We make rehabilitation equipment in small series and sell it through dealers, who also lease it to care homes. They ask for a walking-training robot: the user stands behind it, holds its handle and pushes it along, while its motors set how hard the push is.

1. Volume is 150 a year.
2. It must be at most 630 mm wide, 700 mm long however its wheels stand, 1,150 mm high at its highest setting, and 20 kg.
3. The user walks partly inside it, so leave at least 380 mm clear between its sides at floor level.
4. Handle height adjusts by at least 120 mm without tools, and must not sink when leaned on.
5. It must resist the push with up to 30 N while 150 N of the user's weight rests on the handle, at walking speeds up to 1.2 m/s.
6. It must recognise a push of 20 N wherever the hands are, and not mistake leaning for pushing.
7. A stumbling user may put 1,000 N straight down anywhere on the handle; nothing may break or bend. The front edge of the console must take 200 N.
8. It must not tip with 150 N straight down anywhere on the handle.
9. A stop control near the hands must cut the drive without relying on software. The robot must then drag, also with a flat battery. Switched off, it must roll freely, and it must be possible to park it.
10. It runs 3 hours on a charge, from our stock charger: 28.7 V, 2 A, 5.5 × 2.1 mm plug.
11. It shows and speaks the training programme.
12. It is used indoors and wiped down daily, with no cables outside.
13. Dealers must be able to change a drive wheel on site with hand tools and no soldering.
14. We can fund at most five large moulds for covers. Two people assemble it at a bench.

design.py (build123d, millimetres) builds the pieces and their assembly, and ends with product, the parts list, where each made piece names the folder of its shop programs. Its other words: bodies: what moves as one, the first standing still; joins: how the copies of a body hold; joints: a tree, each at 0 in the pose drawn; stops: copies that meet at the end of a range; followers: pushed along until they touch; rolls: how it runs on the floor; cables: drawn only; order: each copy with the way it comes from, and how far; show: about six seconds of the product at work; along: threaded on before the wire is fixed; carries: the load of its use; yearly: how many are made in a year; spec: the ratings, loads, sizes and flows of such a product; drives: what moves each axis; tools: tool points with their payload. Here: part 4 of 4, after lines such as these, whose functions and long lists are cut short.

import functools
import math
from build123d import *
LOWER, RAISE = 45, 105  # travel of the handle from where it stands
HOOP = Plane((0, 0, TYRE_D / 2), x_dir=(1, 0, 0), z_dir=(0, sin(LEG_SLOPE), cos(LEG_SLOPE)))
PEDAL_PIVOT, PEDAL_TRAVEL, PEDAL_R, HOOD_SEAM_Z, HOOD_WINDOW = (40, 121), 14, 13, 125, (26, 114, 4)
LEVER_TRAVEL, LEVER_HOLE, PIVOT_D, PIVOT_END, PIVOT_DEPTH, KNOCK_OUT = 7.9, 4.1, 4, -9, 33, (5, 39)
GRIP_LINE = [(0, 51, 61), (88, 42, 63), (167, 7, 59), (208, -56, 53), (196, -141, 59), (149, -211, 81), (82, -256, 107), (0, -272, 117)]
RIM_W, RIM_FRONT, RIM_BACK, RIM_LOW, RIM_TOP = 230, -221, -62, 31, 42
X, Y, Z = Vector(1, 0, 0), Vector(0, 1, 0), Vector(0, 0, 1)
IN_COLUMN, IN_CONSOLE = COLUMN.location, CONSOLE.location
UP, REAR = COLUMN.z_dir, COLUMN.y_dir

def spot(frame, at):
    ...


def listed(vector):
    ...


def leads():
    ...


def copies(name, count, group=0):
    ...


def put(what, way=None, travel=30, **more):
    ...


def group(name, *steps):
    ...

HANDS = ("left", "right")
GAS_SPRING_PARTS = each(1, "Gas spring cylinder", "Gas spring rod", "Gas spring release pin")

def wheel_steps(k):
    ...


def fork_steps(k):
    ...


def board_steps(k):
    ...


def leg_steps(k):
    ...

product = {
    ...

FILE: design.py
    # Rails: the battery's 25.2 V passes a 10 A fuse and the main switch on the power board. From there:
    #   motor rail, 25.2 V 8 A peak, through a soft-start transistor and the stop relay to both drivers. The relay closes first, on no current;
    #     the transistor then charges the rail's 1100 uF with under 3 A. Above 29.1 V, or 4.16 V a cell, a comparator switches the dump resistor across it;
    #   console rail, 25.2 V 0.6 A, through a 2 A fuse, the controller and the post lead to the amplifier board, which makes 5 V 2 A for computer, display and speakers;
    #   logic rail, 5 V 0.2 A, to the controller; each driver makes its own 12 V and 3.3 V, the latter for its Hall board too;
    #   charger, 28.7 V 2 A, or 4.1 V a cell, from the charging socket through a diode to the battery; it also tells the controller not to drive.
    # The battery's thermistor reaches the controller by a lead of its own; when the pack is too cold or too warm to charge, the controller dumps the braking current.
    # Each motor has its driver and a three-core lead of 0.5 mm2 (4.2 A peak); its Hall sensors and encoder reach that driver by a seven-core lead.
    # The eight gauge bridges reach the amplifier board's converter. They give all three forces and all three moments, so that the level push is told
    # from the user's weight wherever the hands lie: a push of 20 N is 8 microstrain. Drivers, controller and amplifier board share a CAN bus.
    # The stop button opens a core of the post lead. Without software, that drops the relay, turns off the soft-start transistor and, by the bus leads' HALT core,
    # holds both bridges in reset: any one of the three cuts the drives. The button's second contact is read in the console; if the two disagree, the controller
    # stops likewise, and it doesn't start again unless it has seen the motor rail fall. In the flat lead, ground and bus lie between supply and stop loop.
    # HALT also shorts each motor's windings on its driver, so the wheels drag from a standstill up: 25 N at 0.2 m/s, 37 N at 0.3, 55 N at 0.44.
    # With the battery flat or the fuse blown, the relay's rest contact and the brake resistor drag instead: 35 N at 0.5 m/s. The resistor's lead passes
    # the main switch's second pole, so the robot rolls freely once it is switched off. It has no holding brake; it is parked by the casters' pedals.
    # Leads are threaded before their plugs are crimped on; silicone seals them in the axles
    "cables": leads(),
    "order": [
        put("Spine-1"), put("Foot plate-1", -Z), put("Gusset-1", X), put("Gusset-2", -X), put("Leg hoop-1", -REAR, 60), put(copies("Wheel yoke", 2), HOOP.y_dir),
        put("Yoke cheek-1", -X), put("Yoke cheek-2", X),
        *wheel_steps(0), *wheel_steps(1),
        group("tray", put("Console tray-1"), put(copies("Clinch nut", 2), UP)),
        group("tub", put("Console tub-1"), put("Speaker-1", UP, 40), put("Speaker-2", UP, 40),
              put(["Computer-1", "Amplifier board-1"], UP), put(copies("Computer screw", 4) + copies("Amplifier screw", 4), UP)),
        group("lower bush", put("Bush housing-2"), put("Bush-2", UP)), put("@lower bush", UP, 260), put(copies("Bush screw", 4, 1), REAR),
        group("upper bush", put("Bush housing-1"), put("Bush-1", -UP), put("Wiper-1", UP)),
        group("gas spring", put(GAS_SPRING_PARTS), put("Rod foot-1", -UP)),
        group("lever", put("Release lever-1"), put("Paddle-1", -X, 40)),
        group("post", put("Post head-1"), put("Post-1", -UP, 40), put("Lock screw-2", REAR), put(copies("Sensor dowel", 2), UP), put("@gas spring", -UP, 510), put("Rod nut-1", UP),
              put("@lever", UP), put("Lever pin-1", REAR, 40), put("@tray", -UP, 560), put("Flange screw-1", X), put("Flange screw-2", -X),
              put("@tub", -UP, 590), put(copies("Tub screw", 2) + copies("Tray screw", 2), -UP), put("Collar-1", -UP, 450), put("@upper bush", -UP, 440),
              put("Slider-1", -UP, 300), put("Lock screw-1", -REAR)),
        # The post lead's end is fed out through the top of the spine's slot, in sight, before the slider goes in.
        put("@post", UP, 430), put("Foot screw-1", -UP), put(copies("Bush screw", 4), REAR), put("Collar screw-1", X), put("Collar screw-2", -X),
        group("glide", put("Glide-1"), put("Post key-1", -REAR)), put("@glide", REAR), put("Lead guide-1", REAR), put("Glide screw-1", REAR), put("Post plug-1", REAR),
        put("Lead tie-1", in_place="tied"), put("Lead trough-1", REAR, 45), put(copies("Trough screw", 4), REAR, 45), put("Lead tie-2", in_place="tied"),
        put("Nose-1", -Z, 90), put(copies("Nose screw", 2), -Z, 70), *fork_steps(0), *fork_steps(1),
        group("sensor", put("Sensor body-1"), put(copies("Strain gauge", 4, 1), -UP), put([c for face in (0, 2, 3) for c in copies("Strain gauge", 4, face)], UP)),
        put("@sensor", UP, 40), put(copies("Sensor screw", 4), UP),
        group("handle", put("Handle core-1"), put("Handle bracket-1", -REAR), put("Grip-1", in_place="poured")), put("@handle", UP, 60), put(copies("Handle screw", 4), UP),
        group("cover", put("Console cover-1"), put("Display-1", UP), put("Stop button-1", UP), put("Button nut-1", -UP, 45)),
        put("@cover", UP, 120), put([*copies("Cover screw", 4), "Rim screw-1"], -UP, 45),
        *board_steps(0), *board_steps(1),
        put("Battery pad-1", -REAR), put("Battery-1", -REAR, 50), put("Battery cradle-1", -REAR, 50), put(copies("Cradle screw", 2), -REAR, 40),
        put("Dump resistor-1", path=[listed(REAR * -20), listed(UP * 12), listed(REAR * -40)]), put("Brake resistor-1", -REAR),
        put(copies("Resistor screw", 4), -REAR), put(copies("Cable tie", 2), in_place="tied"),
        *leg_steps(0), *leg_steps(1),
        group("rear shell", put("Column rear shell-1"), put(["Main switch-1", "Charging socket-1"], REAR), put("Socket nut-1", -REAR)),
        put("@rear shell", REAR, 130), put(copies("Shell mounting screw", 2), REAR, 70), put("Column front shell-1", -REAR, 130), put(copies("Shell screw", 6), REAR, 110),
    ],
    "show": [
        {"move": {"release lever": LEVER_TRAVEL}, "seconds": 0.3}, {"move": {"post": RAISE}, "seconds": 0.9}, {"move": {"post": 30}, "seconds": 0.7},
        {"move": {"release lever": 0}, "seconds": 0.3}, {"move": {"roll": 700}, "seconds": 2.2},
        {"move": {"left caster": 180, "right caster": -180}, "seconds": 0.6}, {"move": {"roll": 0}, "seconds": 1.6},
        {"move": {"left pedal": PEDAL_TRAVEL, "right pedal": PEDAL_TRAVEL}, "seconds": 0.4},
    ],
    "spec": {"grams": 19000, "volts": 25.2, "watts": 130, "run_hours": 3,
             "loads": [{"on": "Console cover-1", "newtons": 200, "way": [0, 0, -1], "at": listed(spot(IN_CONSOLE, (0, RIM_FRONT + 8, RIM_TOP)))},
                       {"on": "Grip-1", "newtons": 1000, "way": [0, 0, -1], "at": listed(spot(IN_CONSOLE, GRIP_LINE[-1]))},
                       {"joint": "release lever", "newtons": 100}, *({"joint": f"{hand} wheel", "newton_metres": 5} for hand in HANDS)]},
}
